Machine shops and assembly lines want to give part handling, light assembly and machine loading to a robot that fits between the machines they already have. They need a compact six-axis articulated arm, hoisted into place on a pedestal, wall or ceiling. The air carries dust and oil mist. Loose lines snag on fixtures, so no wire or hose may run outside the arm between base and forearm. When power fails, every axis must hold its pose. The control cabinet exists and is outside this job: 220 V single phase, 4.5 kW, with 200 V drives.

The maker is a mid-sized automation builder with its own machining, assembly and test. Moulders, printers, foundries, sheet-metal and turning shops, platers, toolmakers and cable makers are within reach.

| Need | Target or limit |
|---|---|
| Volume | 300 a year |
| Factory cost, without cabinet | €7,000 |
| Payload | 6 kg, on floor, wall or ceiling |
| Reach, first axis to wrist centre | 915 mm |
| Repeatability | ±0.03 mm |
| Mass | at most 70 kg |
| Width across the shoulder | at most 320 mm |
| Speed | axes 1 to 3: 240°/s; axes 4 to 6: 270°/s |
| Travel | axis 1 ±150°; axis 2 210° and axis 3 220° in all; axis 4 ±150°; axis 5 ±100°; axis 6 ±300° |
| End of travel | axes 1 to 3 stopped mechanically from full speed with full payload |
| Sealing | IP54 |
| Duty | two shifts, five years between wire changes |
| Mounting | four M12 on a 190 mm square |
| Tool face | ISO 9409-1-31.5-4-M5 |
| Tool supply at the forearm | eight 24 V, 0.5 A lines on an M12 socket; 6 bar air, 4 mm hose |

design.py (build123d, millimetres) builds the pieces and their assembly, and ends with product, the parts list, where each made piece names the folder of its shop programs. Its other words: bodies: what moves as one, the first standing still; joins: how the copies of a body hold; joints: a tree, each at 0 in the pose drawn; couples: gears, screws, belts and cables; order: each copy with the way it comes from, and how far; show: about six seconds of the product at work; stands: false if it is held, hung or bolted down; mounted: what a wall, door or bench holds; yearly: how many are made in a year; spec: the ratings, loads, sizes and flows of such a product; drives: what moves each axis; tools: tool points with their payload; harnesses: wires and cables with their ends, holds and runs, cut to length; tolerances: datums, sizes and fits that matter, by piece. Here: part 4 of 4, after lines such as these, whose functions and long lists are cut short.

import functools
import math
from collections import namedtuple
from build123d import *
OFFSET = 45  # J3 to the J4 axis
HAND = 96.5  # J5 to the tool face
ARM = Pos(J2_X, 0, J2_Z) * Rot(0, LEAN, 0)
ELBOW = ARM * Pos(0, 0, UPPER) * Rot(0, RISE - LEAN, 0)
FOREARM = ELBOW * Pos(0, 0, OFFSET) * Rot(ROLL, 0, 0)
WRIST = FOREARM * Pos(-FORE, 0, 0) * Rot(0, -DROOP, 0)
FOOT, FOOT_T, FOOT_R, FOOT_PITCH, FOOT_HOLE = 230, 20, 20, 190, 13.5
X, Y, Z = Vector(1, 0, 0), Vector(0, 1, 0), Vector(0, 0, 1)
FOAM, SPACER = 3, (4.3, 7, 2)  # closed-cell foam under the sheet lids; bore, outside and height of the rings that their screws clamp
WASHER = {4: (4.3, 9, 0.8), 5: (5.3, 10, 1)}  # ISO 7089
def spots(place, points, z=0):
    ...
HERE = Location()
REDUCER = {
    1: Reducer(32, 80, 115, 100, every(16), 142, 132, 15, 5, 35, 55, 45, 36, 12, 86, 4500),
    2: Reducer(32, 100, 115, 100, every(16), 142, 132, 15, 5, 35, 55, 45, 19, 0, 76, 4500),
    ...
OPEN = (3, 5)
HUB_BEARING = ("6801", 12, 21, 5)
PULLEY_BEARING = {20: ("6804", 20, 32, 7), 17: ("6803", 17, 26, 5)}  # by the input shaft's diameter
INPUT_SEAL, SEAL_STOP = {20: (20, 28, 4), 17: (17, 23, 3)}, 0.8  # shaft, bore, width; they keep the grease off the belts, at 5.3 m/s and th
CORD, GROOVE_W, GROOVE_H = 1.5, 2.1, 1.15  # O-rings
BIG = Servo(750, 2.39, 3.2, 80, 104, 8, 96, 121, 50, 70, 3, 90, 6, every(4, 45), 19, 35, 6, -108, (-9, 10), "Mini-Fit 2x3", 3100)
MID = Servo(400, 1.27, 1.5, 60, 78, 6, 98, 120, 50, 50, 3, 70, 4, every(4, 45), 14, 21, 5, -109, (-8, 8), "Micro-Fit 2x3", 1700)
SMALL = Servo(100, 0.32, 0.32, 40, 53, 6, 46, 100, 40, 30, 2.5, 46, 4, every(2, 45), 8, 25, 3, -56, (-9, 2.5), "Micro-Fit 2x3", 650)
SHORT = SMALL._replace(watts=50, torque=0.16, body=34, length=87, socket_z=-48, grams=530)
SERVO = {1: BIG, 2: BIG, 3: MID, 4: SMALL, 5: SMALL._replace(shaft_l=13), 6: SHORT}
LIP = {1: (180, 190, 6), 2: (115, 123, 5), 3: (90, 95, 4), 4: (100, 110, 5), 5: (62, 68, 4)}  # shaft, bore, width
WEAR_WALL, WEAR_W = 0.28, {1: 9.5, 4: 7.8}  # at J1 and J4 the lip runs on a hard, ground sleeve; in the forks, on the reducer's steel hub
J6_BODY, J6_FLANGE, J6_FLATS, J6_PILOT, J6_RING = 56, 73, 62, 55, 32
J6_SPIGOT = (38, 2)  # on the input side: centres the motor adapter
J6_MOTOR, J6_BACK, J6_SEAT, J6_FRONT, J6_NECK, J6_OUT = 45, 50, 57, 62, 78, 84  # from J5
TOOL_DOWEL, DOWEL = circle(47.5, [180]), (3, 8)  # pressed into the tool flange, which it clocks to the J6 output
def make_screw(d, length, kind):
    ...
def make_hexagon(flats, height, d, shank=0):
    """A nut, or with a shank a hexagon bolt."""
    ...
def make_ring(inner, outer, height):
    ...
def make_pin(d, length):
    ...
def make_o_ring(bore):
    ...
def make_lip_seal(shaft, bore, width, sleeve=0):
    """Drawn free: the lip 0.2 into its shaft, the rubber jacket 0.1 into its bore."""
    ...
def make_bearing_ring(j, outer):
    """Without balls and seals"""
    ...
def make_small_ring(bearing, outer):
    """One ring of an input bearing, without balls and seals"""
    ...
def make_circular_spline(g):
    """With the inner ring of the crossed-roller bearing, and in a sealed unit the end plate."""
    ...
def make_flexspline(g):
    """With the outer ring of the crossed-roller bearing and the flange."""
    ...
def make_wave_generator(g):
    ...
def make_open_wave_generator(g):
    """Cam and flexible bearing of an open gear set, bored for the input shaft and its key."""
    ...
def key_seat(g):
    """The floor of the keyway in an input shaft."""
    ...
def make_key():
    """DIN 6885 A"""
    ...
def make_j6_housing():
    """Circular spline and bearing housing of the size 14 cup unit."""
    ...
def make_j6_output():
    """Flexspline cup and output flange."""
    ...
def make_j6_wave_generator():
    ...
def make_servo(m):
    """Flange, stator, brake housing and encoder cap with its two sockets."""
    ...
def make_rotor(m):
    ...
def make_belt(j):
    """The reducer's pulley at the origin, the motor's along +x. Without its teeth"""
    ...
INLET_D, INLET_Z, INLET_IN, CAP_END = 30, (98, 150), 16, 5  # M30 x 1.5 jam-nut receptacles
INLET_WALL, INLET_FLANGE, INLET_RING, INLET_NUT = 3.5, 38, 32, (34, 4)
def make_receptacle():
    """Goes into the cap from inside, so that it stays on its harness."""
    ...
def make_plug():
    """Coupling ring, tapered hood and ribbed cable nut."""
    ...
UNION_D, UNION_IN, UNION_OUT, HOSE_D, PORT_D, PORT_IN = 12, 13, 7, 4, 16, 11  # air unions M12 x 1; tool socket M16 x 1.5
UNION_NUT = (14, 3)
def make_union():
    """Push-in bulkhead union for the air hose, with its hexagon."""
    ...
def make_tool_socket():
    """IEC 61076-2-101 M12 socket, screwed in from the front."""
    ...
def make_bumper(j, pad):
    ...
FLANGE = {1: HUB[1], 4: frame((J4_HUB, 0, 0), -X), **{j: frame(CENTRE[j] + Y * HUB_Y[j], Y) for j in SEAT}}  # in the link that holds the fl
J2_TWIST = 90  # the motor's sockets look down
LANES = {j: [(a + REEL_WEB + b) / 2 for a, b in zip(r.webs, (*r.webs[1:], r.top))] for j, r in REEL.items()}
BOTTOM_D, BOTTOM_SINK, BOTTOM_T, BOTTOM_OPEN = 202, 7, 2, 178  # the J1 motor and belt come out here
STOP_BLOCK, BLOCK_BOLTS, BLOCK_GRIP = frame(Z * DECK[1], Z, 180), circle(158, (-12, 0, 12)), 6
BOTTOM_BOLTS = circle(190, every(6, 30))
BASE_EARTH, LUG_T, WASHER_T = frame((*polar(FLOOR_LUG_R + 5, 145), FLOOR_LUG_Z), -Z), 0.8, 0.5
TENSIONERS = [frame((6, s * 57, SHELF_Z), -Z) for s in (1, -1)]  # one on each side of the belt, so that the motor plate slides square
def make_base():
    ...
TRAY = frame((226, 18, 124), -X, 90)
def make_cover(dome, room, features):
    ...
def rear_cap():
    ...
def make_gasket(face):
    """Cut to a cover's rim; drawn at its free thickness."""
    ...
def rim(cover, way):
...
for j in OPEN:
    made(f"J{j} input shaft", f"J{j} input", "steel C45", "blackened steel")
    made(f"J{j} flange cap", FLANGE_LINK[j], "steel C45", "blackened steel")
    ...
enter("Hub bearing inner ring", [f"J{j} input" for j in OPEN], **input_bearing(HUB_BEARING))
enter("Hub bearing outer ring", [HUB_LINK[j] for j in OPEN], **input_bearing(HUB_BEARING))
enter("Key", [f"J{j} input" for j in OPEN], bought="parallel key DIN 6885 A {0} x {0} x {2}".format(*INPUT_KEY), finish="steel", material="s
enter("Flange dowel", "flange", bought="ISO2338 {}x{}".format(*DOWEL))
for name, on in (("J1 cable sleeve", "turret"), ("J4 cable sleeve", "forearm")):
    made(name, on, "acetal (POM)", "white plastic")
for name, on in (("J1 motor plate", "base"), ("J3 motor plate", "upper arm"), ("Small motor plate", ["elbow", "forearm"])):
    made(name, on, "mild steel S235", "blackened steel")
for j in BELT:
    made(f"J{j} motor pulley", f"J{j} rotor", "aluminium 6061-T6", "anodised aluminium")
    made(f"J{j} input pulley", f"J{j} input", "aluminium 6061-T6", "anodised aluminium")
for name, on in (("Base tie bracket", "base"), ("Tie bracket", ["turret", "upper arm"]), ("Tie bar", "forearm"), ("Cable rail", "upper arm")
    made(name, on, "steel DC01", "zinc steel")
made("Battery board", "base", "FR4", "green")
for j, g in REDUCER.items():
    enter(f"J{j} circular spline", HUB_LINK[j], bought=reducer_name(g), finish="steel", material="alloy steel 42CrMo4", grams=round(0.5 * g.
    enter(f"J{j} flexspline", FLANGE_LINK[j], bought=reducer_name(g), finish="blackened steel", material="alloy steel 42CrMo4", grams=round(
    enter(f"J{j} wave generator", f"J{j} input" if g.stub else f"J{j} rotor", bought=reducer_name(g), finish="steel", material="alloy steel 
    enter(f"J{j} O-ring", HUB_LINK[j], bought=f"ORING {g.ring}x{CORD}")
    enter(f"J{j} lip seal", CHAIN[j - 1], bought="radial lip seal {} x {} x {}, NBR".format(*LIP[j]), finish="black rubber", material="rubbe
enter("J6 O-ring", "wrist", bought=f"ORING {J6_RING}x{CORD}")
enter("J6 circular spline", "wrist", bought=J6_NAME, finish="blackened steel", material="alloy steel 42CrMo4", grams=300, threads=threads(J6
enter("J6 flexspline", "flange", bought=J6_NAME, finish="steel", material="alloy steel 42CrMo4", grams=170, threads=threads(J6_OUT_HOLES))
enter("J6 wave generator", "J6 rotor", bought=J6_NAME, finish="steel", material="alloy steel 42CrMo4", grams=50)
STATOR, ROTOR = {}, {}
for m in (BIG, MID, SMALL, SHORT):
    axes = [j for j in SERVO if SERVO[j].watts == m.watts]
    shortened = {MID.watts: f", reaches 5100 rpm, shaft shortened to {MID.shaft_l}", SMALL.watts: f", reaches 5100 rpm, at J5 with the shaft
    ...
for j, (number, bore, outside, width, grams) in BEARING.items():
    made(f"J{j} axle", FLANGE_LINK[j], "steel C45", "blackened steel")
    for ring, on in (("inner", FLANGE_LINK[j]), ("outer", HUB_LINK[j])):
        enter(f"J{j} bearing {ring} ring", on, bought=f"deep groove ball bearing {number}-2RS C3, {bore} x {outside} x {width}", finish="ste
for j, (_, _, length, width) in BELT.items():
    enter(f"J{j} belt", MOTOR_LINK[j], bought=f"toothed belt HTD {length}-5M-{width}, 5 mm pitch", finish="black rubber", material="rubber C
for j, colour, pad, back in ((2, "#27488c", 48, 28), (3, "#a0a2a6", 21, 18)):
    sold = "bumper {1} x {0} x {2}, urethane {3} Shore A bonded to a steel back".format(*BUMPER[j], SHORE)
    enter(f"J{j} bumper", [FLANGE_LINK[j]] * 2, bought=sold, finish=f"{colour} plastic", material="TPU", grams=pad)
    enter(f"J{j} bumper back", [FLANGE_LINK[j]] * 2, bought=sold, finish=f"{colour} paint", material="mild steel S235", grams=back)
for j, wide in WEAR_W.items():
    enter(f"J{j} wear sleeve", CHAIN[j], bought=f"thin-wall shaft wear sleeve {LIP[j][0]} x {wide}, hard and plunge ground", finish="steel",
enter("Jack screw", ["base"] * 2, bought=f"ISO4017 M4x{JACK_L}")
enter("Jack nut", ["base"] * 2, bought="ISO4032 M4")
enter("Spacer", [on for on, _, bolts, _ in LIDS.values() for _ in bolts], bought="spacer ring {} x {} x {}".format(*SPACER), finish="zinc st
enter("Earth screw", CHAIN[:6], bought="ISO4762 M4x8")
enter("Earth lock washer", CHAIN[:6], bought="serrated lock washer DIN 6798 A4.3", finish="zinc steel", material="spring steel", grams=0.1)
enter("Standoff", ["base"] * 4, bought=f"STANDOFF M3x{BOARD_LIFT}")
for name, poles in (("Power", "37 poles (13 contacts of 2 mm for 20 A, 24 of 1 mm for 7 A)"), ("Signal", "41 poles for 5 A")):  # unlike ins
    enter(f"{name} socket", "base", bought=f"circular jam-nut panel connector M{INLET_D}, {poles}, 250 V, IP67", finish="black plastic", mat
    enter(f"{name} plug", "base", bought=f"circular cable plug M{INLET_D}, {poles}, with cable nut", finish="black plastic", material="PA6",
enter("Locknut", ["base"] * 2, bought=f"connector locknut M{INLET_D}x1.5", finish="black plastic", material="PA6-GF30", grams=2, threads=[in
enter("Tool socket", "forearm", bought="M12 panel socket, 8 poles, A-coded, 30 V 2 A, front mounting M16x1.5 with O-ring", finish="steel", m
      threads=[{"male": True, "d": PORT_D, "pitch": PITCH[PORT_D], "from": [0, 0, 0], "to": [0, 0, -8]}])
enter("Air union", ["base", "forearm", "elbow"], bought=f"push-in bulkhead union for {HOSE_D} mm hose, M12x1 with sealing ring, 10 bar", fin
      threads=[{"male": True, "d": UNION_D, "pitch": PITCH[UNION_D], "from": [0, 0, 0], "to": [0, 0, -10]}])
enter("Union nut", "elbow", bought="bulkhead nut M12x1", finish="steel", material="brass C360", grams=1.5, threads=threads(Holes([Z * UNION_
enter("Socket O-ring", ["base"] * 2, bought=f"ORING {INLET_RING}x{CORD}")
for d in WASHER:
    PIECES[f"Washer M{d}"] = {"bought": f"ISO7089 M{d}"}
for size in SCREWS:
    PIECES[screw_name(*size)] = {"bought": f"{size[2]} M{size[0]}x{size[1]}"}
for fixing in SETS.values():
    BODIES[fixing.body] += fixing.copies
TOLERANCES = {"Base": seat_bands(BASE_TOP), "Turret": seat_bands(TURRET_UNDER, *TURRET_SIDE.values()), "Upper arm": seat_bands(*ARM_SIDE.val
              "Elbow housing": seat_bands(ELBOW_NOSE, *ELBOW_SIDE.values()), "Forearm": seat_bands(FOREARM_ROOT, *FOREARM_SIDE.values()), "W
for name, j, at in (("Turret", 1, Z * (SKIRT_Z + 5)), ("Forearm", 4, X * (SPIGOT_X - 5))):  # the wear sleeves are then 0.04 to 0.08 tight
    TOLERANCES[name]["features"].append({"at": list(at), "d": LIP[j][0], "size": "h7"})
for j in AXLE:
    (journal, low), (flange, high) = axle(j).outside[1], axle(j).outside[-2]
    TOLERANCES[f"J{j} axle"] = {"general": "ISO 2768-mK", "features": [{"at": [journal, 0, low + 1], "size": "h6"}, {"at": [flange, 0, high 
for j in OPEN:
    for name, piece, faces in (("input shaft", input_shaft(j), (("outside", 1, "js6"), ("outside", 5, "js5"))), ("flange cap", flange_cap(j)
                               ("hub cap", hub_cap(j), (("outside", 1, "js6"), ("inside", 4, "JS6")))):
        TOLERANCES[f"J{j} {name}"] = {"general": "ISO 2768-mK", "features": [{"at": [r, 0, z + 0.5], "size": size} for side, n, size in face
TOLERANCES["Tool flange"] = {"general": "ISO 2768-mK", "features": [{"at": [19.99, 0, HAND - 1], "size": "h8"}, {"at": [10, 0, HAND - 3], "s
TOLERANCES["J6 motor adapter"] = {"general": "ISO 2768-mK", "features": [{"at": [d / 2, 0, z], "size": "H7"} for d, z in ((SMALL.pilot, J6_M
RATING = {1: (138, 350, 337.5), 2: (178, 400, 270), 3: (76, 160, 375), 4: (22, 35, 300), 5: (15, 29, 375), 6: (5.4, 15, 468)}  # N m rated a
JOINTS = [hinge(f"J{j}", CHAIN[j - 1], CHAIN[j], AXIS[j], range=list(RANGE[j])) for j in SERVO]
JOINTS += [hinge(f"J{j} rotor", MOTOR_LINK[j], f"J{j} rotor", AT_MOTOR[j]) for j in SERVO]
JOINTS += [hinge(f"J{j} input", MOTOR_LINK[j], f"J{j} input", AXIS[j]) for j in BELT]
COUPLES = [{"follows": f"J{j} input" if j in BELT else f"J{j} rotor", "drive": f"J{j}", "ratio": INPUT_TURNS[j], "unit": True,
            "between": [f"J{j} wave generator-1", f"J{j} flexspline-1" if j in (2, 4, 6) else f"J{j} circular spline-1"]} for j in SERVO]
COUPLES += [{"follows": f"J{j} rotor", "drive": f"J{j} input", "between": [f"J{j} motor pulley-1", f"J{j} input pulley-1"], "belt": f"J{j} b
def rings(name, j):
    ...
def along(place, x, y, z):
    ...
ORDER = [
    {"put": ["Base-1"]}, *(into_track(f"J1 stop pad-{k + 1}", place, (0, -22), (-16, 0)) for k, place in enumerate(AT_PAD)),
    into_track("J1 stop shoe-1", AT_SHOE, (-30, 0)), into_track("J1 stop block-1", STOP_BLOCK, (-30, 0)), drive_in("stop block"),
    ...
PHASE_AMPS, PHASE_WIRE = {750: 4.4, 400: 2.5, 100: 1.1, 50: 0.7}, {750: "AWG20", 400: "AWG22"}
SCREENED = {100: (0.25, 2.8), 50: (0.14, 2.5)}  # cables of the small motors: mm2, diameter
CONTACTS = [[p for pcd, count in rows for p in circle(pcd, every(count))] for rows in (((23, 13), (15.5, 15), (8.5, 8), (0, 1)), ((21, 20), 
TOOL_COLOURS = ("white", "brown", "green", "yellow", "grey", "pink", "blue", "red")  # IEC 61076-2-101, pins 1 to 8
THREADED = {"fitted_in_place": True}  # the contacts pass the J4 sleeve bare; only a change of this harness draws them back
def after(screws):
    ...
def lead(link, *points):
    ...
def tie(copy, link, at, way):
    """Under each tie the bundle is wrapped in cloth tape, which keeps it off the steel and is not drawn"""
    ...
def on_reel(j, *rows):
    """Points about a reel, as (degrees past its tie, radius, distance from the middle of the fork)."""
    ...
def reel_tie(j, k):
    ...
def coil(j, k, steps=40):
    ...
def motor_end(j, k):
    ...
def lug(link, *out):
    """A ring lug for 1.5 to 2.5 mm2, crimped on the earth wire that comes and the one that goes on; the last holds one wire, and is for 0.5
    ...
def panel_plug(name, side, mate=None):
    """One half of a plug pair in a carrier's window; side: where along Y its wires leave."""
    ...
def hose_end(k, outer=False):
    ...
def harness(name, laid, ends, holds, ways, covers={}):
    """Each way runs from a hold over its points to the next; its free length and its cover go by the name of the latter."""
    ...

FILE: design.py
def trunk(name, k, ends, holds, ways):
    """What power (k = 0) and signal (k = 1) have alike; they lie side by side from the rear cap to the elbow.
    The inlet's slack lets the rear cap come off by 100, which bares the cells; the J3 motor is plugged outside the arm. The sockets are soldered on the bench, and go into the cap last"""
    s, pins, lane2, lane3 = 2 * k - 1, spots(AT_INLET[k], CONTACTS[k], -INLET_IN), LANES[2][k], LANES[3][k]
    ends = {"inlet": {"on": f"{name} socket-1", "by": "solder", "at": list(pins[-1]), "out": [-1, 0, 0], "pins": {str(n + 1): list(p) for n, p in enumerate(pins)}},
            "m1": motor_end(1, k), "m2": motor_end(2, k) | after("J2 axle"), "m3": motor_end(3, k) | after("J3 motor"), "m4": motor_end(4, k) | after("J4 plate"), **ends}
    holds = {"base": tie("Base tie bracket-1", HERE, (0.5 + 6.2 * s, 0, 44), Z), "turret": tie("Tie bracket-1", TURRET_TIE, (10.5 + 5.9 * s, 0, 23 + 2 * s), (0, 1, 0.2 * k)),
             "shoulder": reel_tie(2, k), "guide": tie("J2 reel bridge-1", ARM, (-4.5 * s, -58, 45 + 0.7 * s), Y) | {"after": "J2 reel bridge-1"},
             "rail": tie("Cable rail-1", ARM, (24 - 4 * s, -74.3, 292 + 3 * s), Z) | {"after": "Cable rail-1"},
             "bay": tie("Tie bracket-2", AT_TIE["upper arm"], (15 + 0.6 * s, 0, lane3 - BAY_FLOOR), Y) | after("upper arm tie"), "elbow": reel_tie(3, k),
             "drum": {"at": lead(ELBOW, (5 * s, 4 * s - 62, 6))[0], "along": along(ELBOW, *Y)}, **holds}
    ways = [["base", *lead(HERE, (6 * s - 2, -10, 24), (-14 + 6 * s, -32, 19), (-34, -50, 33 + 5 * s), (-20, -68, 48 + 5 * s), (20, -68, 54 + 5 * s), (55, -60, 60 + 5 * s), (85, -54, 72 + 8 * s), (130, -38, 100 + 15 * s),
                           *[(180, -16, INLET_Z[0] - 4)] * (1 - k)), ("inlet", "cap")[k]],
            ["base", *lead(HERE, (3 + 6 * s, -10, 24), (14 + 4 * s, -36, 15), (36 + 4 * s, -60, 15), (58 + 8 * s, -54, 22)), "m1"],
            ["base", *lead(HERE, (7 * s, 0, 140), (7 * s, 0, 245), (18 + 7 * s, 4, 270 - 2 * s), (44 + 6 * s, -10 + 4 * s, 273 - 3 * s), (50 + 7 * s, -45, 270 - 2 * s), (31 + 7 * s, -80, 276), (14 + 6 * s, -100, 303)), "turret"],
            ["turret", *lead(HERE, (19 + 2 * s, -lane2, 378)), *coil(2, k), "shoulder"],
            ["shoulder", *on_reel(2, (40, 22, lane2), (85, 13, lane2 - 2)), *lead(ARM, (5 - 3 * s, -102 - 5 * s, -9), (2 - 5 * s, -92, -20), (-8 * s, -84, -37), (-9 * s, -67, 3 * s - 44)), "m2"],
            ["shoulder", *on_reel(2, (40, 22, lane2), (100, 14, lane2)), *lead(ARM, (12, -107 - 5 * s, 1), (4 - 4 * s, -92, 20), (-4.5 * s, -81, 38)), "guide"],
            ["guide", *lead(ARM, (-5 * s, -38, 52), (6 - 5 * s, -30, 85), (22 - 5 * s, -46, 180), (24 - 5 * s, -70, 255)), "rail"],
            ["rail", *lead(ARM, (20 - 4 * s, -70, 312), (6, -60, 312 + 4 * s), (0, -52, 280), (14, -38, 235), (8, -22, 215 + 6 * s), (-10 - 5 * s, -28, 240), (-7 - 7 * s, -31, 275)), "m3"],
            ["rail", *lead(ARM, (24 - 4 * s, -76, 325), (22 - 4 * s, -80, 353), (12 - 2 * s, -88 - 4 * s, 379)), "bay"],
            ["bay", *coil(3, k), "elbow"],
            ["elbow", *on_reel(3, (40, 20, lane3), (115, 10, lane3 - 7)), "drum"],
            ["drum", *lead(ELBOW, (2, -42, -8 - 2 * s)), "m4"], *ways]
    covers = dict.fromkeys((("inlet", "cap")[k], "board", "rail", "m3"), "ties") | dict.fromkeys(("shoulder", "elbow"), "braid")
    return harness(name, after("turret tie"), ends, holds, ways, covers)


def to_panel(name):
    _, x, z = ELBOW_PLUGS[name]
    return ["drum", *lead(ELBOW, (0.7 * x - 2, -34, 0.7 * z)), name]


POWER = trunk("Power", 0, {"J5 pair": panel_plug("J5 pair", -1), "J6 pair": panel_plug("J6 pair", -1), "base earth": lug("base", 0.8, -0.6, 0), "turret earth": lug("turret", 0.8, 0, -0.6),
                           "upper arm earth": lug("upper arm", -0.4, 0, -0.9), "elbow earth": lug("elbow", *-BACK_WAY)}, {},
              [to_panel("J5 pair"), to_panel("J6 pair"), ["base", *lead(HERE, (-8, 5, 27), (-28, 19, 16)), "base earth"], ["turret", *lead(HERE, (3, -104, 319), (-5, -95, 319)), "turret earth"],
               ["bay", *lead(ARM, (8, -85, 389), (27, -84, 376)), "upper arm earth"], ["drum", *lead(ELBOW, (0, -46, 4)), "elbow earth"]])
SIGNAL = trunk("Signal", 1, {"encoder pair": panel_plug("encoder pair", -1), "tool pair": panel_plug("tool pair", -1), "board": {"board": "Battery board-1", "ref": "J1"},
                             "air in": hose_end(0), "air out": hose_end(2, True) | after("elbow carrier")}, {"cap": {"at": [160, -26, 130], "along": [0.88, 0.3, 0.37]}},
               [to_panel("encoder pair"), to_panel("tool pair"), ["drum", *lead(ELBOW, (2, -36, 10)), "air out"], ["cap", "inlet"], ["cap", "air in"],
                ["base", *lead(HERE, (8, -12, 28), (0, -30, 36), (-10, -44, 62), (30, -50, 72), (85, -48, 92), (130, -28, 98), (144, -8, 96)), "board"]])


def through_j4(name, k, pairs, ends, ways):
    """From its plugs in the elbow, along the J4 axis, to the J5 motor and the plugs of the wrist and tool leads."""
    s, across = 2 * k - 1, (6, 5.4)[k]
    y, z = J4_TIE_Y - 4.5 * s, SHELF5[4] - across / 2 - 0.3
    ends = {pair: panel_plug(pair, 1, ("Power", "Signal")[k]) for pair in pairs} | {"m5": motor_end(5, k) | THREADED, **ends}
    holds = {"elbow": tie("Elbow plug carrier-1", ELBOW, (J4_TIE_X[0], ELBOW_PANEL_Y + (PANEL_T + across) / 2 + 0.3, OFFSET + 4 * s), X),
             "forearm": tie("Forearm plug carrier-1", FOREARM, (J4_TIE_X[1], y, z), X)}
    loops = [["elbow", *lead(ELBOW, (42, 8, 40 + 5 * s), (38, 26, 35 + 5 * s), (8, 30, 28 + 6 * s), (x + 4, 18, level)), pair] for pair in pairs for _, x, level in [ELBOW_PLUGS[pair]]]
    twist = ["elbow", *lead(ELBOW, *((x, -1.5, OFFSET + 3.5 * s) for x in (-50, -100, -142))), *lead(FOREARM, (-190, -4 * s, -5), (-235, y / 3, 10), (-270, y - 3, z - 4)), "forearm"]
    motor = ["forearm", *lead(FOREARM, (-312, y - 8, 25), (-306, y - 24, 24), (-284, -2, 26), (-258, 8 - 6 * s, 24 - 8 * s), (-256, -9, 6 - 5 * s)), "m5"]
    return harness(name, after("elbow carrier"), ends, holds, [*loops, twist, motor, *ways])


FOREARM_POWER = through_j4("Forearm power", 0, ("J5 pair", "J6 pair"), {"wrist power": panel_plug("wrist power", 1) | THREADED, "forearm earth": lug("forearm", 0.45, 0, -0.9)},
                           [["forearm", *lead(FOREARM, (-315, 12, 30)), "wrist power"], ["forearm", *lead(FOREARM, (-308, 25, 28), (-300, 29, 24), (-286, 32, 25), (-283, 42, 28)), "forearm earth"]])
FOREARM_SIGNAL = through_j4("Forearm signal", 1, ("encoder pair", "tool pair"), {name: panel_plug(name, 1) | THREADED for name in ("wrist signal", "tool lines")},
                            [["forearm", *lead(FOREARM, (-310, 3, 31)), "wrist signal"], ["forearm", *lead(FOREARM, (-305, 5, 31), (-296, -6, 31)), "tool lines"]])
FOREARM_HOSE = harness("Forearm hose", {"after": "Air union-2"}, {"elbow": hose_end(2) | after("elbow carrier"), "port": hose_end(1)}, {},
                       [["elbow", *lead(ELBOW, (7, 20, 31), (-8, 23, 41), (-28, 10, OFFSET), *((x, 4.5, OFFSET) for x in (-54, -100, -142))), *lead(FOREARM, (-185, -4, -8), (-222, -12, -12), (-246, 6, -8)), "port"]])
# The wrist lead flexes most, and is changed by itself. Its motor cable runs round the inside of the drum with the earth wire, which holds it off the cover.
WRIST_LEAD = harness("Wrist", after("finger tie"), {"power": panel_plug("wrist power", -1, "Forearm power"), "signal": panel_plug("wrist signal", -1, "Forearm signal"),
                                                    "motor": motor_end(6, 0), "encoder": motor_end(6, 1), "wrist earth": lug("wrist", *-Z)},
                     {"finger": tie("Tie bar-1", AT_TIE["finger"], (FINGER_TIE, 0, 4.6), X), "reel": reel_tie(5, 0), "drum": {"at": lead(WRIST, (0, -48, 14))[0], "along": along(WRIST, *-X)}},
                     [["finger", *lead(FOREARM, (-358, -52, 27.5), (-334, -51, 28), (-322, -44, 29.5)), "power"], ["finger", *lead(FOREARM, (-358, -52, 27), (-330, -53, 25), (-310, -46, 28)), "signal"],
                      ["finger", *coil(5, 0), "reel"], ["reel", *lead(WRIST, (16, -49, -9), (13, -49, 5)), "drum"], ["reel", *lead(WRIST, (15, -50, -9), (10, -47, 8), (1, -38, 7)), "encoder"],
                      ["drum", *lead(WRIST, (-12, -47, 5), (-8, -42, -7)), "motor"], ["drum", *lead(WRIST, (-9, -40, 8), (-4, -27, 3)), "wrist earth"]], {"reel": "braid"})
TOOL_LEAD = harness("Tool lead", {"after": "Tool socket-1"}, {"pair": panel_plug("tool lines", -1, "Forearm signal"),
                                                              "socket": {"on": "Tool socket-1", "by": "lead", "at": lead(FOREARM * TOOL_PORT, (0, 0, -PORT_IN))[0], "out": along(FOREARM, *-Y)}}, {},
                    [["pair", *lead(FOREARM, (-287, -38, 30), (-277, -28, 32), (-255, 4, 42), (-228, 26, 26), (-216, 34, 5)), "socket"]])
HARNESSES = [POWER, SIGNAL, FOREARM_POWER, FOREARM_SIGNAL, FOREARM_HOSE, WRIST_LEAD, TOOL_LEAD]


def singles(to_harness, start, end, *cores):
    """start, end: an end's name and its pin before the first. cores: net, size, colour, amps."""
    to_harness["wires"] += [[net, f"{start[0]}.{start[1] + n}", f"{end[0]}.{end[1] + n}", f"{size} PTFE flex 600 V {colour}", amps] for n, (net, size, colour, amps) in enumerate(cores, 1)]


def cable(to_harness, kind, d, start, end, *cores):
    to_harness["cables"].append({"kind": kind, "d": d, "from": start[0], "to": end[0], "cores": [[net, str(start[1] + n), str(end[1] + n), colour, amps] for n, (net, colour, amps) in enumerate(cores, 1)]})


def wire_power(j, to_harness, start, pin, end, brake_pin=None):
    watts = SERVO[j].watts
    phases = [(f"{phase}{j}", colour, PHASE_AMPS[watts]) for phase, colour in zip("UVW", ("red", "white", "black"))]
    if watts in SCREENED:
        cable(to_harness, f"3x{SCREENED[watts][0]} screened PTFE robot cable, 600 V", SCREENED[watts][1], (start, pin), (end, 0), *phases, ("PE", "screen", 0))
    else:
        singles(to_harness, (start, pin), (end, 0), *((net, PHASE_WIRE[watts], colour, load) for net, colour, load in (*phases, ("PE", "green-yellow", 0))))
    singles(to_harness, (start, brake_pin or pin + 4), (end, 4), (f"BRK{j}+", "AWG26", "brown", 0.4), (f"BRK{j}-", "AWG26", "blue", 0.4))


def wire_encoder(j, to_harness, start, pin, end, end_pin=0, cells=None):
    singles(to_harness, (start, pin), (end, end_pin), (f"5V_{j}", "AWG26", "red", 0.1), (f"0V_{j}", "AWG26", "black", 0.1))
    cable(to_harness, "1x2x0.08 screened twisted pair, PTFE robot cable, 600 V", 2.2, (start, pin + 2), (end, end_pin + 2), (f"SD{j}+", "blue", 0.02), (f"SD{j}-", "violet", 0.02), (f"SCREEN{j}", "screen", 0))
    singles(to_harness, cells or (start, pin + 5), (end, end_pin + 5), ("VBAT", "AWG28", "orange", 0.001), ("GND", "AWG28", "grey", 0.001))


for j in SERVO:
    wire_power(j, POWER, "inlet", *((4 * j - 4, f"m{j}", 11 + 2 * j) if j < 4 else (6 * j - 5, "m4" if j == 4 else f"J{j} pair")))
    wire_encoder(j, SIGNAL, "inlet", 5 * j - 5, *((f"m{j}", 0) if j < 5 else ("encoder pair", 7 * (j - 5))), ("board", 2 * j - 2))
for j, power, signal in ((5, "m5", "m5"), (6, "wrist power", "wrist signal")):
    wire_power(j, FOREARM_POWER, f"J{j} pair", 0, power)
    wire_encoder(j, FOREARM_SIGNAL, "encoder pair", 7 * (j - 5), signal)
wire_power(6, WRIST_LEAD, "power", 0, "motor")
wire_encoder(6, WRIST_LEAD, "signal", 0, "encoder")
for to_harness, chain in ((POWER, [("inlet", 12), *((f"{link} earth", 0) for link in CHAIN[:4]), ("J6 pair", 6)]), (FOREARM_POWER, [("J6 pair", 6), ("forearm earth", 0), ("wrist power", 6)]),
                          (WRIST_LEAD, [("power", 6), ("wrist earth", 0)])):
    for start, end in zip(chain, chain[1:]):
        singles(to_harness, start, end, ("PE", "AWG18", "green-yellow", 0))
for to_harness, start, end, size in ((SIGNAL, ("inlet", 30), "tool pair", "AWG28"), (FOREARM_SIGNAL, ("tool pair", 0), "tool lines", "AWG28"), (TOOL_LEAD, ("pair", 0), "socket", "AWG26")):
    singles(to_harness, start, (end, 0), *((f"TOOL{n}", size, colour, 0.5) for n, colour in enumerate(TOOL_COLOURS, 1)))
for to_harness, start, end in ((SIGNAL, "air in", "air out"), (FOREARM_HOSE, "elbow", "port")):
    to_harness["cables"].append({"kind": "PU hose 4x2.5", "d": HOSE_D, "from": start, "to": end})

if __name__ == "__main__":
    servo, rotor = ({m.watts: make(m) for m in (BIG, MID, SMALL, SHORT)} for make in (make_servo, make_rotor))
    cap, back = make_cover(*rear_cap()), make_cover(*back_cover())
    shoulder = {s: make_shoulder_cover(s) for s in (1, -1)}
    elbow, forearm = ({s: make_cover(*cover(s)) for s in (1, -1)} for cover in (elbow_cover, forearm_cover))
    assembly = Compound(children=[
        HERE * make_base(),  # Base-1
        HERE * make_turret(),  # Turret-1
        ARM * make_upper_arm(),  # Upper arm-1
        ELBOW * make_elbow_housing(),  # Elbow housing-1
        FOREARM * make_forearm(),  # Forearm-1
        WRIST * make_wrist_housing(),  # Wrist housing-1
        AT_TOOL * make_turned(TOOL_FLANGE),  # Tool flange-1
        HERE * cap,  # Rear cap-1
        HERE * make_gasket(rim(cap, X)),  # Rear cap gasket-1
        HERE * shoulder[1],  # Shoulder drive cover-1
        HERE * make_gasket(rim(shoulder[1], Y)),  # Shoulder drive cover gasket-1
        HERE * shoulder[-1],  # Shoulder cable cover-1
        HERE * make_gasket(rim(shoulder[-1], -Y)),  # Shoulder cable cover gasket-1
        ARM * elbow[1],  # Elbow belt cover-1
        ARM * make_gasket(rim(elbow[1], Y)),  # Elbow belt cover gasket-1
        ARM * elbow[-1],  # Elbow cable cover-1
        ARM * make_gasket(rim(elbow[-1], -Y)),  # Elbow cable cover gasket-1
        ELBOW * back,  # Elbow back cover-1
        ELBOW * BACK * make_gasket(rim(BACK.inverse() * back, Z)),  # Elbow back cover gasket-1
        FOREARM * forearm[1],  # Forearm belt cover-1
        FOREARM * make_gasket(rim(forearm[1], Y)),  # Forearm belt cover gasket-1
        FOREARM * forearm[-1],  # Forearm cable cover-1
        FOREARM * make_gasket(rim(forearm[-1], -Y)),  # Forearm cable cover gasket-1
        ARM * make_strip(1),  # Belt side strip-1
        ARM * make_strip(-1),  # Cable side strip-1
        BOTTOM * ON_SPACERS * make_lid(BOTTOM_D, BOTTOM_T, BOTTOM_BOLTS),  # Bottom plate-1
        BOTTOM * FOAM_FREE * make_lid(BOTTOM_D, FOAM, BOTTOM_BOLTS, BOTTOM_OPEN),  # Bottom plate gasket-1
        HATCH * ON_SPACERS * make_lid(HATCH_D, HATCH_T, HATCH_BOLTS),  # Turret hatch-1
        HATCH * FOAM_FREE * make_lid(HATCH_D, FOAM, HATCH_BOLTS, HATCH_OPEN),  # Turret hatch gasket-1
        AT_REDUCER[1] * make_circular_spline(REDUCER[1]),  # J1 circular spline-1
        HERE * FLANGE[1] * make_flexspline(REDUCER[1]),  # J1 flexspline-1
        AT_REDUCER[1] * make_wave_generator(REDUCER[1]),  # J1 wave generator-1
        AT_REDUCER[1] * Pos(0, 0, GROOVE_H / 2) * make_o_ring(REDUCER[1].ring),  # J1 O-ring-1
        AT_LIP[1] * make_lip_seal(*LIP[1], WEAR_WALL),  # J1 lip seal-1
        AT_REDUCER[2] * make_circular_spline(REDUCER[2]),  # J2 circular spline-1
        HERE * FLANGE[2] * make_flexspline(REDUCER[2]),  # J2 flexspline-1
        AT_REDUCER[2] * Rot(0, 0, J2_TWIST) * make_wave_generator(REDUCER[2]),  # J2 wave generator-1
        AT_REDUCER[2] * Pos(0, 0, GROOVE_H / 2) * make_o_ring(REDUCER[2].ring),  # J2 O-ring-1
        AT_LIP[2] * make_lip_seal(*LIP[2]),  # J2 lip seal-1
        AT_REDUCER[3] * make_circular_spline(REDUCER[3]),  # J3 circular spline-1
        ARM * FLANGE[3] * make_flexspline(REDUCER[3]),  # J3 flexspline-1
        AT_REDUCER[3] * make_open_wave_generator(REDUCER[3]),  # J3 wave generator-1
        AT_REDUCER[3] * make_input_shaft(3),  # J3 input shaft-1
        AT_REDUCER[3] * make_turned(hub_cap(3)),  # J3 hub cap-1
        ARM * FLANGE[3] * make_turned(flange_cap(3)),  # J3 flange cap-1
        AT_REDUCER[3] * Pos(0, 0, GROOVE_H / 2) * make_o_ring(REDUCER[3].ring),  # J3 O-ring-1
        AT_LIP[3] * make_lip_seal(*LIP[3]),  # J3 lip seal-1
        AT_REDUCER[4] * make_circular_spline(REDUCER[4]),  # J4 circular spline-1
        FOREARM * FLANGE[4] * make_flexspline(REDUCER[4]),  # J4 flexspline-1
        AT_REDUCER[4] * make_wave_generator(REDUCER[4]),  # J4 wave generator-1
        AT_REDUCER[4] * Pos(0, 0, GROOVE_H / 2) * make_o_ring(REDUCER[4].ring),  # J4 O-ring-1
        AT_LIP[4] * make_lip_seal(*LIP[4], WEAR_WALL),  # J4 lip seal-1
        AT_REDUCER[5] * make_circular_spline(REDUCER[5]),  # J5 circular spline-1
        FOREARM * FLANGE[5] * make_flexspline(REDUCER[5]),  # J5 flexspline-1
        AT_REDUCER[5] * make_open_wave_generator(REDUCER[5]),  # J5 wave generator-1
        AT_REDUCER[5] * make_input_shaft(5),  # J5 input shaft-1
        AT_REDUCER[5] * make_turned(hub_cap(5)),  # J5 hub cap-1
        FOREARM * FLANGE[5] * make_turned(flange_cap(5)),  # J5 flange cap-1
        AT_REDUCER[5] * Pos(0, 0, GROOVE_H / 2) * make_o_ring(REDUCER[5].ring),  # J5 O-ring-1
        AT_LIP[5] * make_lip_seal(*LIP[5]),  # J5 lip seal-1
        *[AT_REDUCER[j] * key_seat(REDUCER[j]) * make_key() for j in OPEN],  # Key
        AT_PULLEY_BEARING[3] * make_small_ring(PULLEY_BEARING[REDUCER[3].shaft], False),  # J3 pulley bearing inner ring-1
        AT_PULLEY_BEARING[3] * make_small_ring(PULLEY_BEARING[REDUCER[3].shaft], True),  # J3 pulley bearing outer ring-1
        AT_INPUT_SEAL[3] * make_lip_seal(*INPUT_SEAL[REDUCER[3].shaft]),  # J3 input seal-1
        AT_PULLEY_BEARING[5] * make_small_ring(PULLEY_BEARING[REDUCER[5].shaft], False),  # J5 pulley bearing inner ring-1
        AT_PULLEY_BEARING[5] * make_small_ring(PULLEY_BEARING[REDUCER[5].shaft], True),  # J5 pulley bearing outer ring-1
        AT_INPUT_SEAL[5] * make_lip_seal(*INPUT_SEAL[REDUCER[5].shaft]),  # J5 input seal-1
        *[place * make_small_ring(HUB_BEARING, False) for place in AT_HUB_BEARING],  # Hub bearing inner ring
        *[place * make_small_ring(HUB_BEARING, True) for place in AT_HUB_BEARING],  # Hub bearing outer ring
        AT_WEAR[1] * make_ring(LIP[1][0] - 0.08, LIP[1][0] + 2 * WEAR_WALL, WEAR_W[1]),  # J1 wear sleeve-1
        AT_WEAR[4] * make_ring(LIP[4][0] - 0.08, LIP[4][0] + 2 * WEAR_WALL, WEAR_W[4]),  # J4 wear sleeve-1
        AT_TOOL * Pos(*TOOL_DOWEL[0], J6_OUT - DOWEL[1] / 2) * make_pin(*DOWEL),  # Flange dowel-1
        AT_TOOL * make_j6_housing(),  # J6 circular spline-1
        AT_TOOL * make_j6_output(),  # J6 flexspline-1
        AT_TOOL * Rot(0, 0, -90) * make_j6_wave_generator(),  # J6 wave generator-1
        AT_TOOL * Pos(0, 0, J6_BACK - J6_SPIGOT[1] + GROOVE_H / 2) * make_o_ring(J6_RING),  # J6 O-ring-1
        AT_TOOL * make_turned(ADAPTER),  # J6 motor adapter-1
        *[AT_MOTOR[j] * servo[BIG.watts] for j in (1, 2)],  # Servo 750 W
        *[AT_MOTOR[j] * rotor[BIG.watts] for j in (1, 2)],  # Servo 750 W rotor
        AT_MOTOR[3] * servo[MID.watts],  # Servo 400 W-1
        AT_MOTOR[3] * rotor[MID.watts],  # Servo 400 W rotor-1
        *[AT_MOTOR[j] * servo[SMALL.watts] for j in (4, 5)],  # Servo 100 W
        AT_MOTOR[4] * rotor[SMALL.watts],  # Servo 100 W rotor-1
        AT_MOTOR[5] * make_rotor(SERVO[5]),  # Servo 100 W short rotor-1

        AT_MOTOR[6] * servo[SHORT.watts],  # Servo 50 W-1
        AT_MOTOR[6] * rotor[SHORT.watts],  # Servo 50 W rotor-1
        AT_AXLE[2] * make_turned(axle(2)),  # J2 axle-1
        AT_BEARING[2] * make_bearing_ring(2, False),  # J2 bearing inner ring-1
        AT_BEARING[2] * make_bearing_ring(2, True),  # J2 bearing outer ring-1
        AT_AXLE[3] * make_turned(axle(3)),  # J3 axle-1
        AT_BEARING[3] * make_bearing_ring(3, False),  # J3 bearing inner ring-1
        AT_BEARING[3] * make_bearing_ring(3, True),  # J3 bearing outer ring-1
        AT_AXLE[5] * make_turned(axle(5)),  # J5 axle-1
        AT_BEARING[5] * make_bearing_ring(5, False),  # J5 bearing inner ring-1
        AT_BEARING[5] * make_bearing_ring(5, True),  # J5 bearing outer ring-1
        AT_PLATE[1] * make_motor_plate(1),  # J1 motor plate-1
        AT_MOTOR[1] * make_pulley(1, True),  # J1 motor pulley-1
        AT_PULLEY[1] * make_pulley(1, False),  # J1 input pulley-1
        AT_BELT[1] * make_belt(1),  # J1 belt-1
        AT_PLATE[3] * make_motor_plate(3),  # J3 motor plate-1
        AT_MOTOR[3] * make_pulley(3, True),  # J3 motor pulley-1
        AT_PULLEY[3] * make_pulley(3, False),  # J3 input pulley-1
        AT_BELT[3] * make_belt(3),  # J3 belt-1
        AT_PLATE[4] * make_motor_plate(4),  # Small motor plate-1
        AT_MOTOR[4] * make_pulley(4, True),  # J4 motor pulley-1
        AT_PULLEY[4] * make_pulley(4, False),  # J4 input pulley-1
        AT_BELT[4] * make_belt(4),  # J4 belt-1
        AT_PLATE[5] * make_motor_plate(4),  # Small motor plate-2
        AT_MOTOR[5] * make_pulley(5, True),  # J5 motor pulley-1
        AT_PULLEY[5] * make_pulley(5, False),  # J5 input pulley-1
        AT_BELT[5] * make_belt(5),  # J5 belt-1
        *[place * make_tensioner() for place in TENSIONERS],  # Tension block
        *[place * make_hexagon(JACK_FLATS, JACK_HEAD, 4, JACK_L) for place in AT_JACK],  # Jack screw
        *[place * make_hexagon(JACK_FLATS, JACK_NUT, 4) for place in AT_JACK_NUT],  # Jack nut
        DOG * make_stop("dog"),  # J1 stop dog-1
        AT_SHOE * make_stop("shoe"),  # J1 stop shoe-1
        STOP_BLOCK * make_stop("block"),  # J1 stop block-1
        *[place * make_stop_pad() for place in AT_PAD],  # J1 stop pad
        *[place * make_bumper(2, True) for _, place in AT_BUMPER[:2]],  # J2 bumper
        *[place * make_bumper(2, False) for _, place in AT_BUMPER[:2]],  # J2 bumper back
        *[place * make_bumper(3, True) for _, place in AT_BUMPER[2:]],  # J3 bumper
        *[place * make_bumper(3, False) for _, place in AT_BUMPER[2:]],  # J3 bumper back
        FOREARM * TOOL_PORT * make_tool_socket(),  # Tool socket-1
        *[place * make_union() for place in AT_UNION],  # Air union
        AT_UNION[2] * Pos(0, 0, -PANEL_T) * FLIP * make_hexagon(*UNION_NUT, UNION_D),  # Union nut-1
        Pos(0, 0, TURRET_DECK) * make_turned(J1_SLEEVE),  # J1 cable sleeve-1
        FOREARM * SLEEVE4 * make_turned(J4_SLEEVE),  # J4 cable sleeve-1
        AT_TIE["base"] * Pos(0, 0, TIE_T["base"]) * FLIP * make_bracket("Base tie bracket"),  # Base tie bracket-1
        *[AT_TIE[on] * make_bracket("Tie bracket") for on in ("turret", "upper arm")],  # Tie bracket
        AT_TIE["finger"] * make_tie_bar(TIE_BAR_L),  # Tie bar-1
        AT_TIE["rail"] * make_tie_bar(RAIL_L, RAIL_T),  # Cable rail-1
        AT_REEL[2] * make_reel_bridge(),  # J2 reel bridge-1
        AT_REEL[2] * make_reel(2),  # J2 cable reel-1
        AT_REEL[3] * make_reel(3),  # J3 cable reel-1
        AT_REEL[5] * make_reel(5),  # J5 cable reel-1
        ELBOW * make_elbow_carrier(),  # Elbow plug carrier-1
        FOREARM * make_forearm_carrier(),  # Forearm plug carrier-1
        TRAY * make_bracket("Battery tray"),  # Battery tray-1
        AT_BOARD * make_battery_board(),  # Battery board-1
        *[AT_BOARD * Pos(x, y, -BOARD_LIFT) * make_ring(3, STANDOFF_D, BOARD_LIFT) for x, y in BOARD_HOLES],  # Standoff
        AT_INLET[0] * make_receptacle(),  # Power socket-1
        AT_INLET[1] * make_receptacle(),  # Signal socket-1
        *[place * Pos(0, 0, -INLET_WALL - GROOVE_H / 2) * make_o_ring(INLET_RING) for place in AT_INLET],  # Socket O-ring
        *[place * make_hexagon(*INLET_NUT, INLET_D) for place in AT_INLET],  # Locknut
        AT_INLET[0] * make_plug(),  # Power plug-1
        AT_INLET[1] * make_plug(),  # Signal plug-1
        *[place * make_ring(4.3, 8, WASHER_T) for place in AT_EARTH],  # Earth lock washer
        *[place * Pos(0, 0, WASHER_T + LUG_T) * make_screw(4, 8, "ISO4762") for place in AT_EARTH],  # Earth screw
        *[seat * Pos(x, y) * make_ring(*SPACER) for _, seat, bolts, _ in LIDS.values() for x, y in bolts],  # Spacer
        *[place * make_ring(*WASHER[4]) for place in WASHERS[4]],  # Washer M4
        *[place * make_ring(*WASHER[5]) for place in WASHERS[5]],  # Washer M5
        *screws(3, 8),  # Cap screw M3x8
        *screws(3, 10),  # Cap screw M3x10
        *screws(3, 12),  # Cap screw M3x12
        *screws(3, 20),  # Cap screw M3x20
        *screws(4, 10),  # Cap screw M4x10
        *screws(4, 12),  # Cap screw M4x12
        *screws(4, 16),  # Cap screw M4x16
        *screws(4, 20),  # Cap screw M4x20
        *screws(5, 16),  # Cap screw M5x16
        *screws(5, 20),  # Cap screw M5x20
        *screws(5, 30),  # Cap screw M5x30
        *screws(6, 16),  # Cap screw M6x16
        *screws(3, 6, "ISO7380"),  # Button screw M3x6
        *screws(3, 8, "ISO7380"),  # Button screw M3x8
        *screws(4, 10, "ISO7380"),  # Button screw M4x10
        *screws(3, 4, "ISO4026"),  # Set screw M3x4
        *screws(5, 6, "ISO4026"),  # Set screw M5x6
    ])

product = {
    "name": "Six-axis industrial robot arm, 6 kg, 915 mm",
    "yearly": 300,
    "pieces": PIECES,
    "bodies": BODIES,
    "joins": [
        *([f"J{j} lip seal-1", f"{seat}-1", "press"] for j, seat in enumerate(("Base", "Turret", "Upper arm", "Elbow housing", "Forearm"), 1)),
        *([f"J{j} bearing outer ring-1", f"{seat}-1", "press"] for j, seat in ((2, "Upper arm"), (3, "Elbow housing"), (5, "Wrist housing"))),
        *([f"J{j} wear sleeve-1", f"{seat}-1", "press"] for j, seat in ((1, "Turret"), (4, "Forearm"))),
        *([f"J{j} hub cap-1", f"{seat}-1", "press"] for j, seat in ((3, "Elbow housing"), (5, "Wrist housing"))),
        *([rings(name, j)[ring], f"J{j} {seat}-1", "press"] for j in OPEN for name, ring, seat in (("Hub", 1, "hub cap"), ("Pulley", 0, "input shaft"), ("Pulley", 1, "flange cap"))),
        *([f"J{j} input seal-1", f"J{j} flange cap-1", "press"] for j in OPEN),
        ["Flange dowel-1", "Tool flange-1", "press"], *([f"Standoff-{k + 1}", "Battery tray-1", "press"] for k in range(4)),
        ["J2 cable reel-1", "J2 reel bridge-1", "glue"],
        ["Belt side strip-1", "Upper arm-1", "glue"], ["Cable side strip-1", "Upper arm-1", "glue"],  # elastic polyurethane, as ABS grows more than the casting
    ],
    "joints": JOINTS,
    "couples": COUPLES,
    "drives": [{"joint": f"J{j}", "by": [STATOR[j], ROTOR[j]], "rated": rated, "peak": peak, "speed": speed, "brake": True} for j, (rated, peak, speed) in RATING.items()],
    "tools": [{"on": "Tool flange-1", "at": list((AT_TOOL * Pos(0, 0, HAND)).position), "payload_kg": 6}],
    "tolerances": TOLERANCES,
    "harnesses": HARNESSES,
    "order": ORDER,
    "show": [
        {"move": {"J1": -55, "J2": -60, "J3": 5, "J5": 46, "J6": -180}, "seconds": 1.4},
        {"move": {"J2": -25, "J3": 10, "J5": 6}, "seconds": 0.8},
        {"move": {"J1": 115, "J2": -40, "J3": 30, "J4": 86, "J5": 50, "J6": 180}, "seconds": 1.8},
        {"move": {"J2": -60, "J3": 62, "J4": -60, "J5": 120}, "seconds": 1},
        {"move": {"J1": 0, "J2": 0, "J3": 0, "J4": 0, "J5": 0, "J6": 0}, "seconds": 1.4},
    ],
    "stands": False,
    "mounted": ["Base-1"],
    # Volts and watts are the cabinet's supply; the arm itself takes only what the six drives give it
    "spec": {"grams": 60000, "volts": 220, "watts": 4500, "mates": [["Tool flange-1", "PCD 31.5"], ["Base-1", f"holes {FOOT_PITCH}"]]},
}
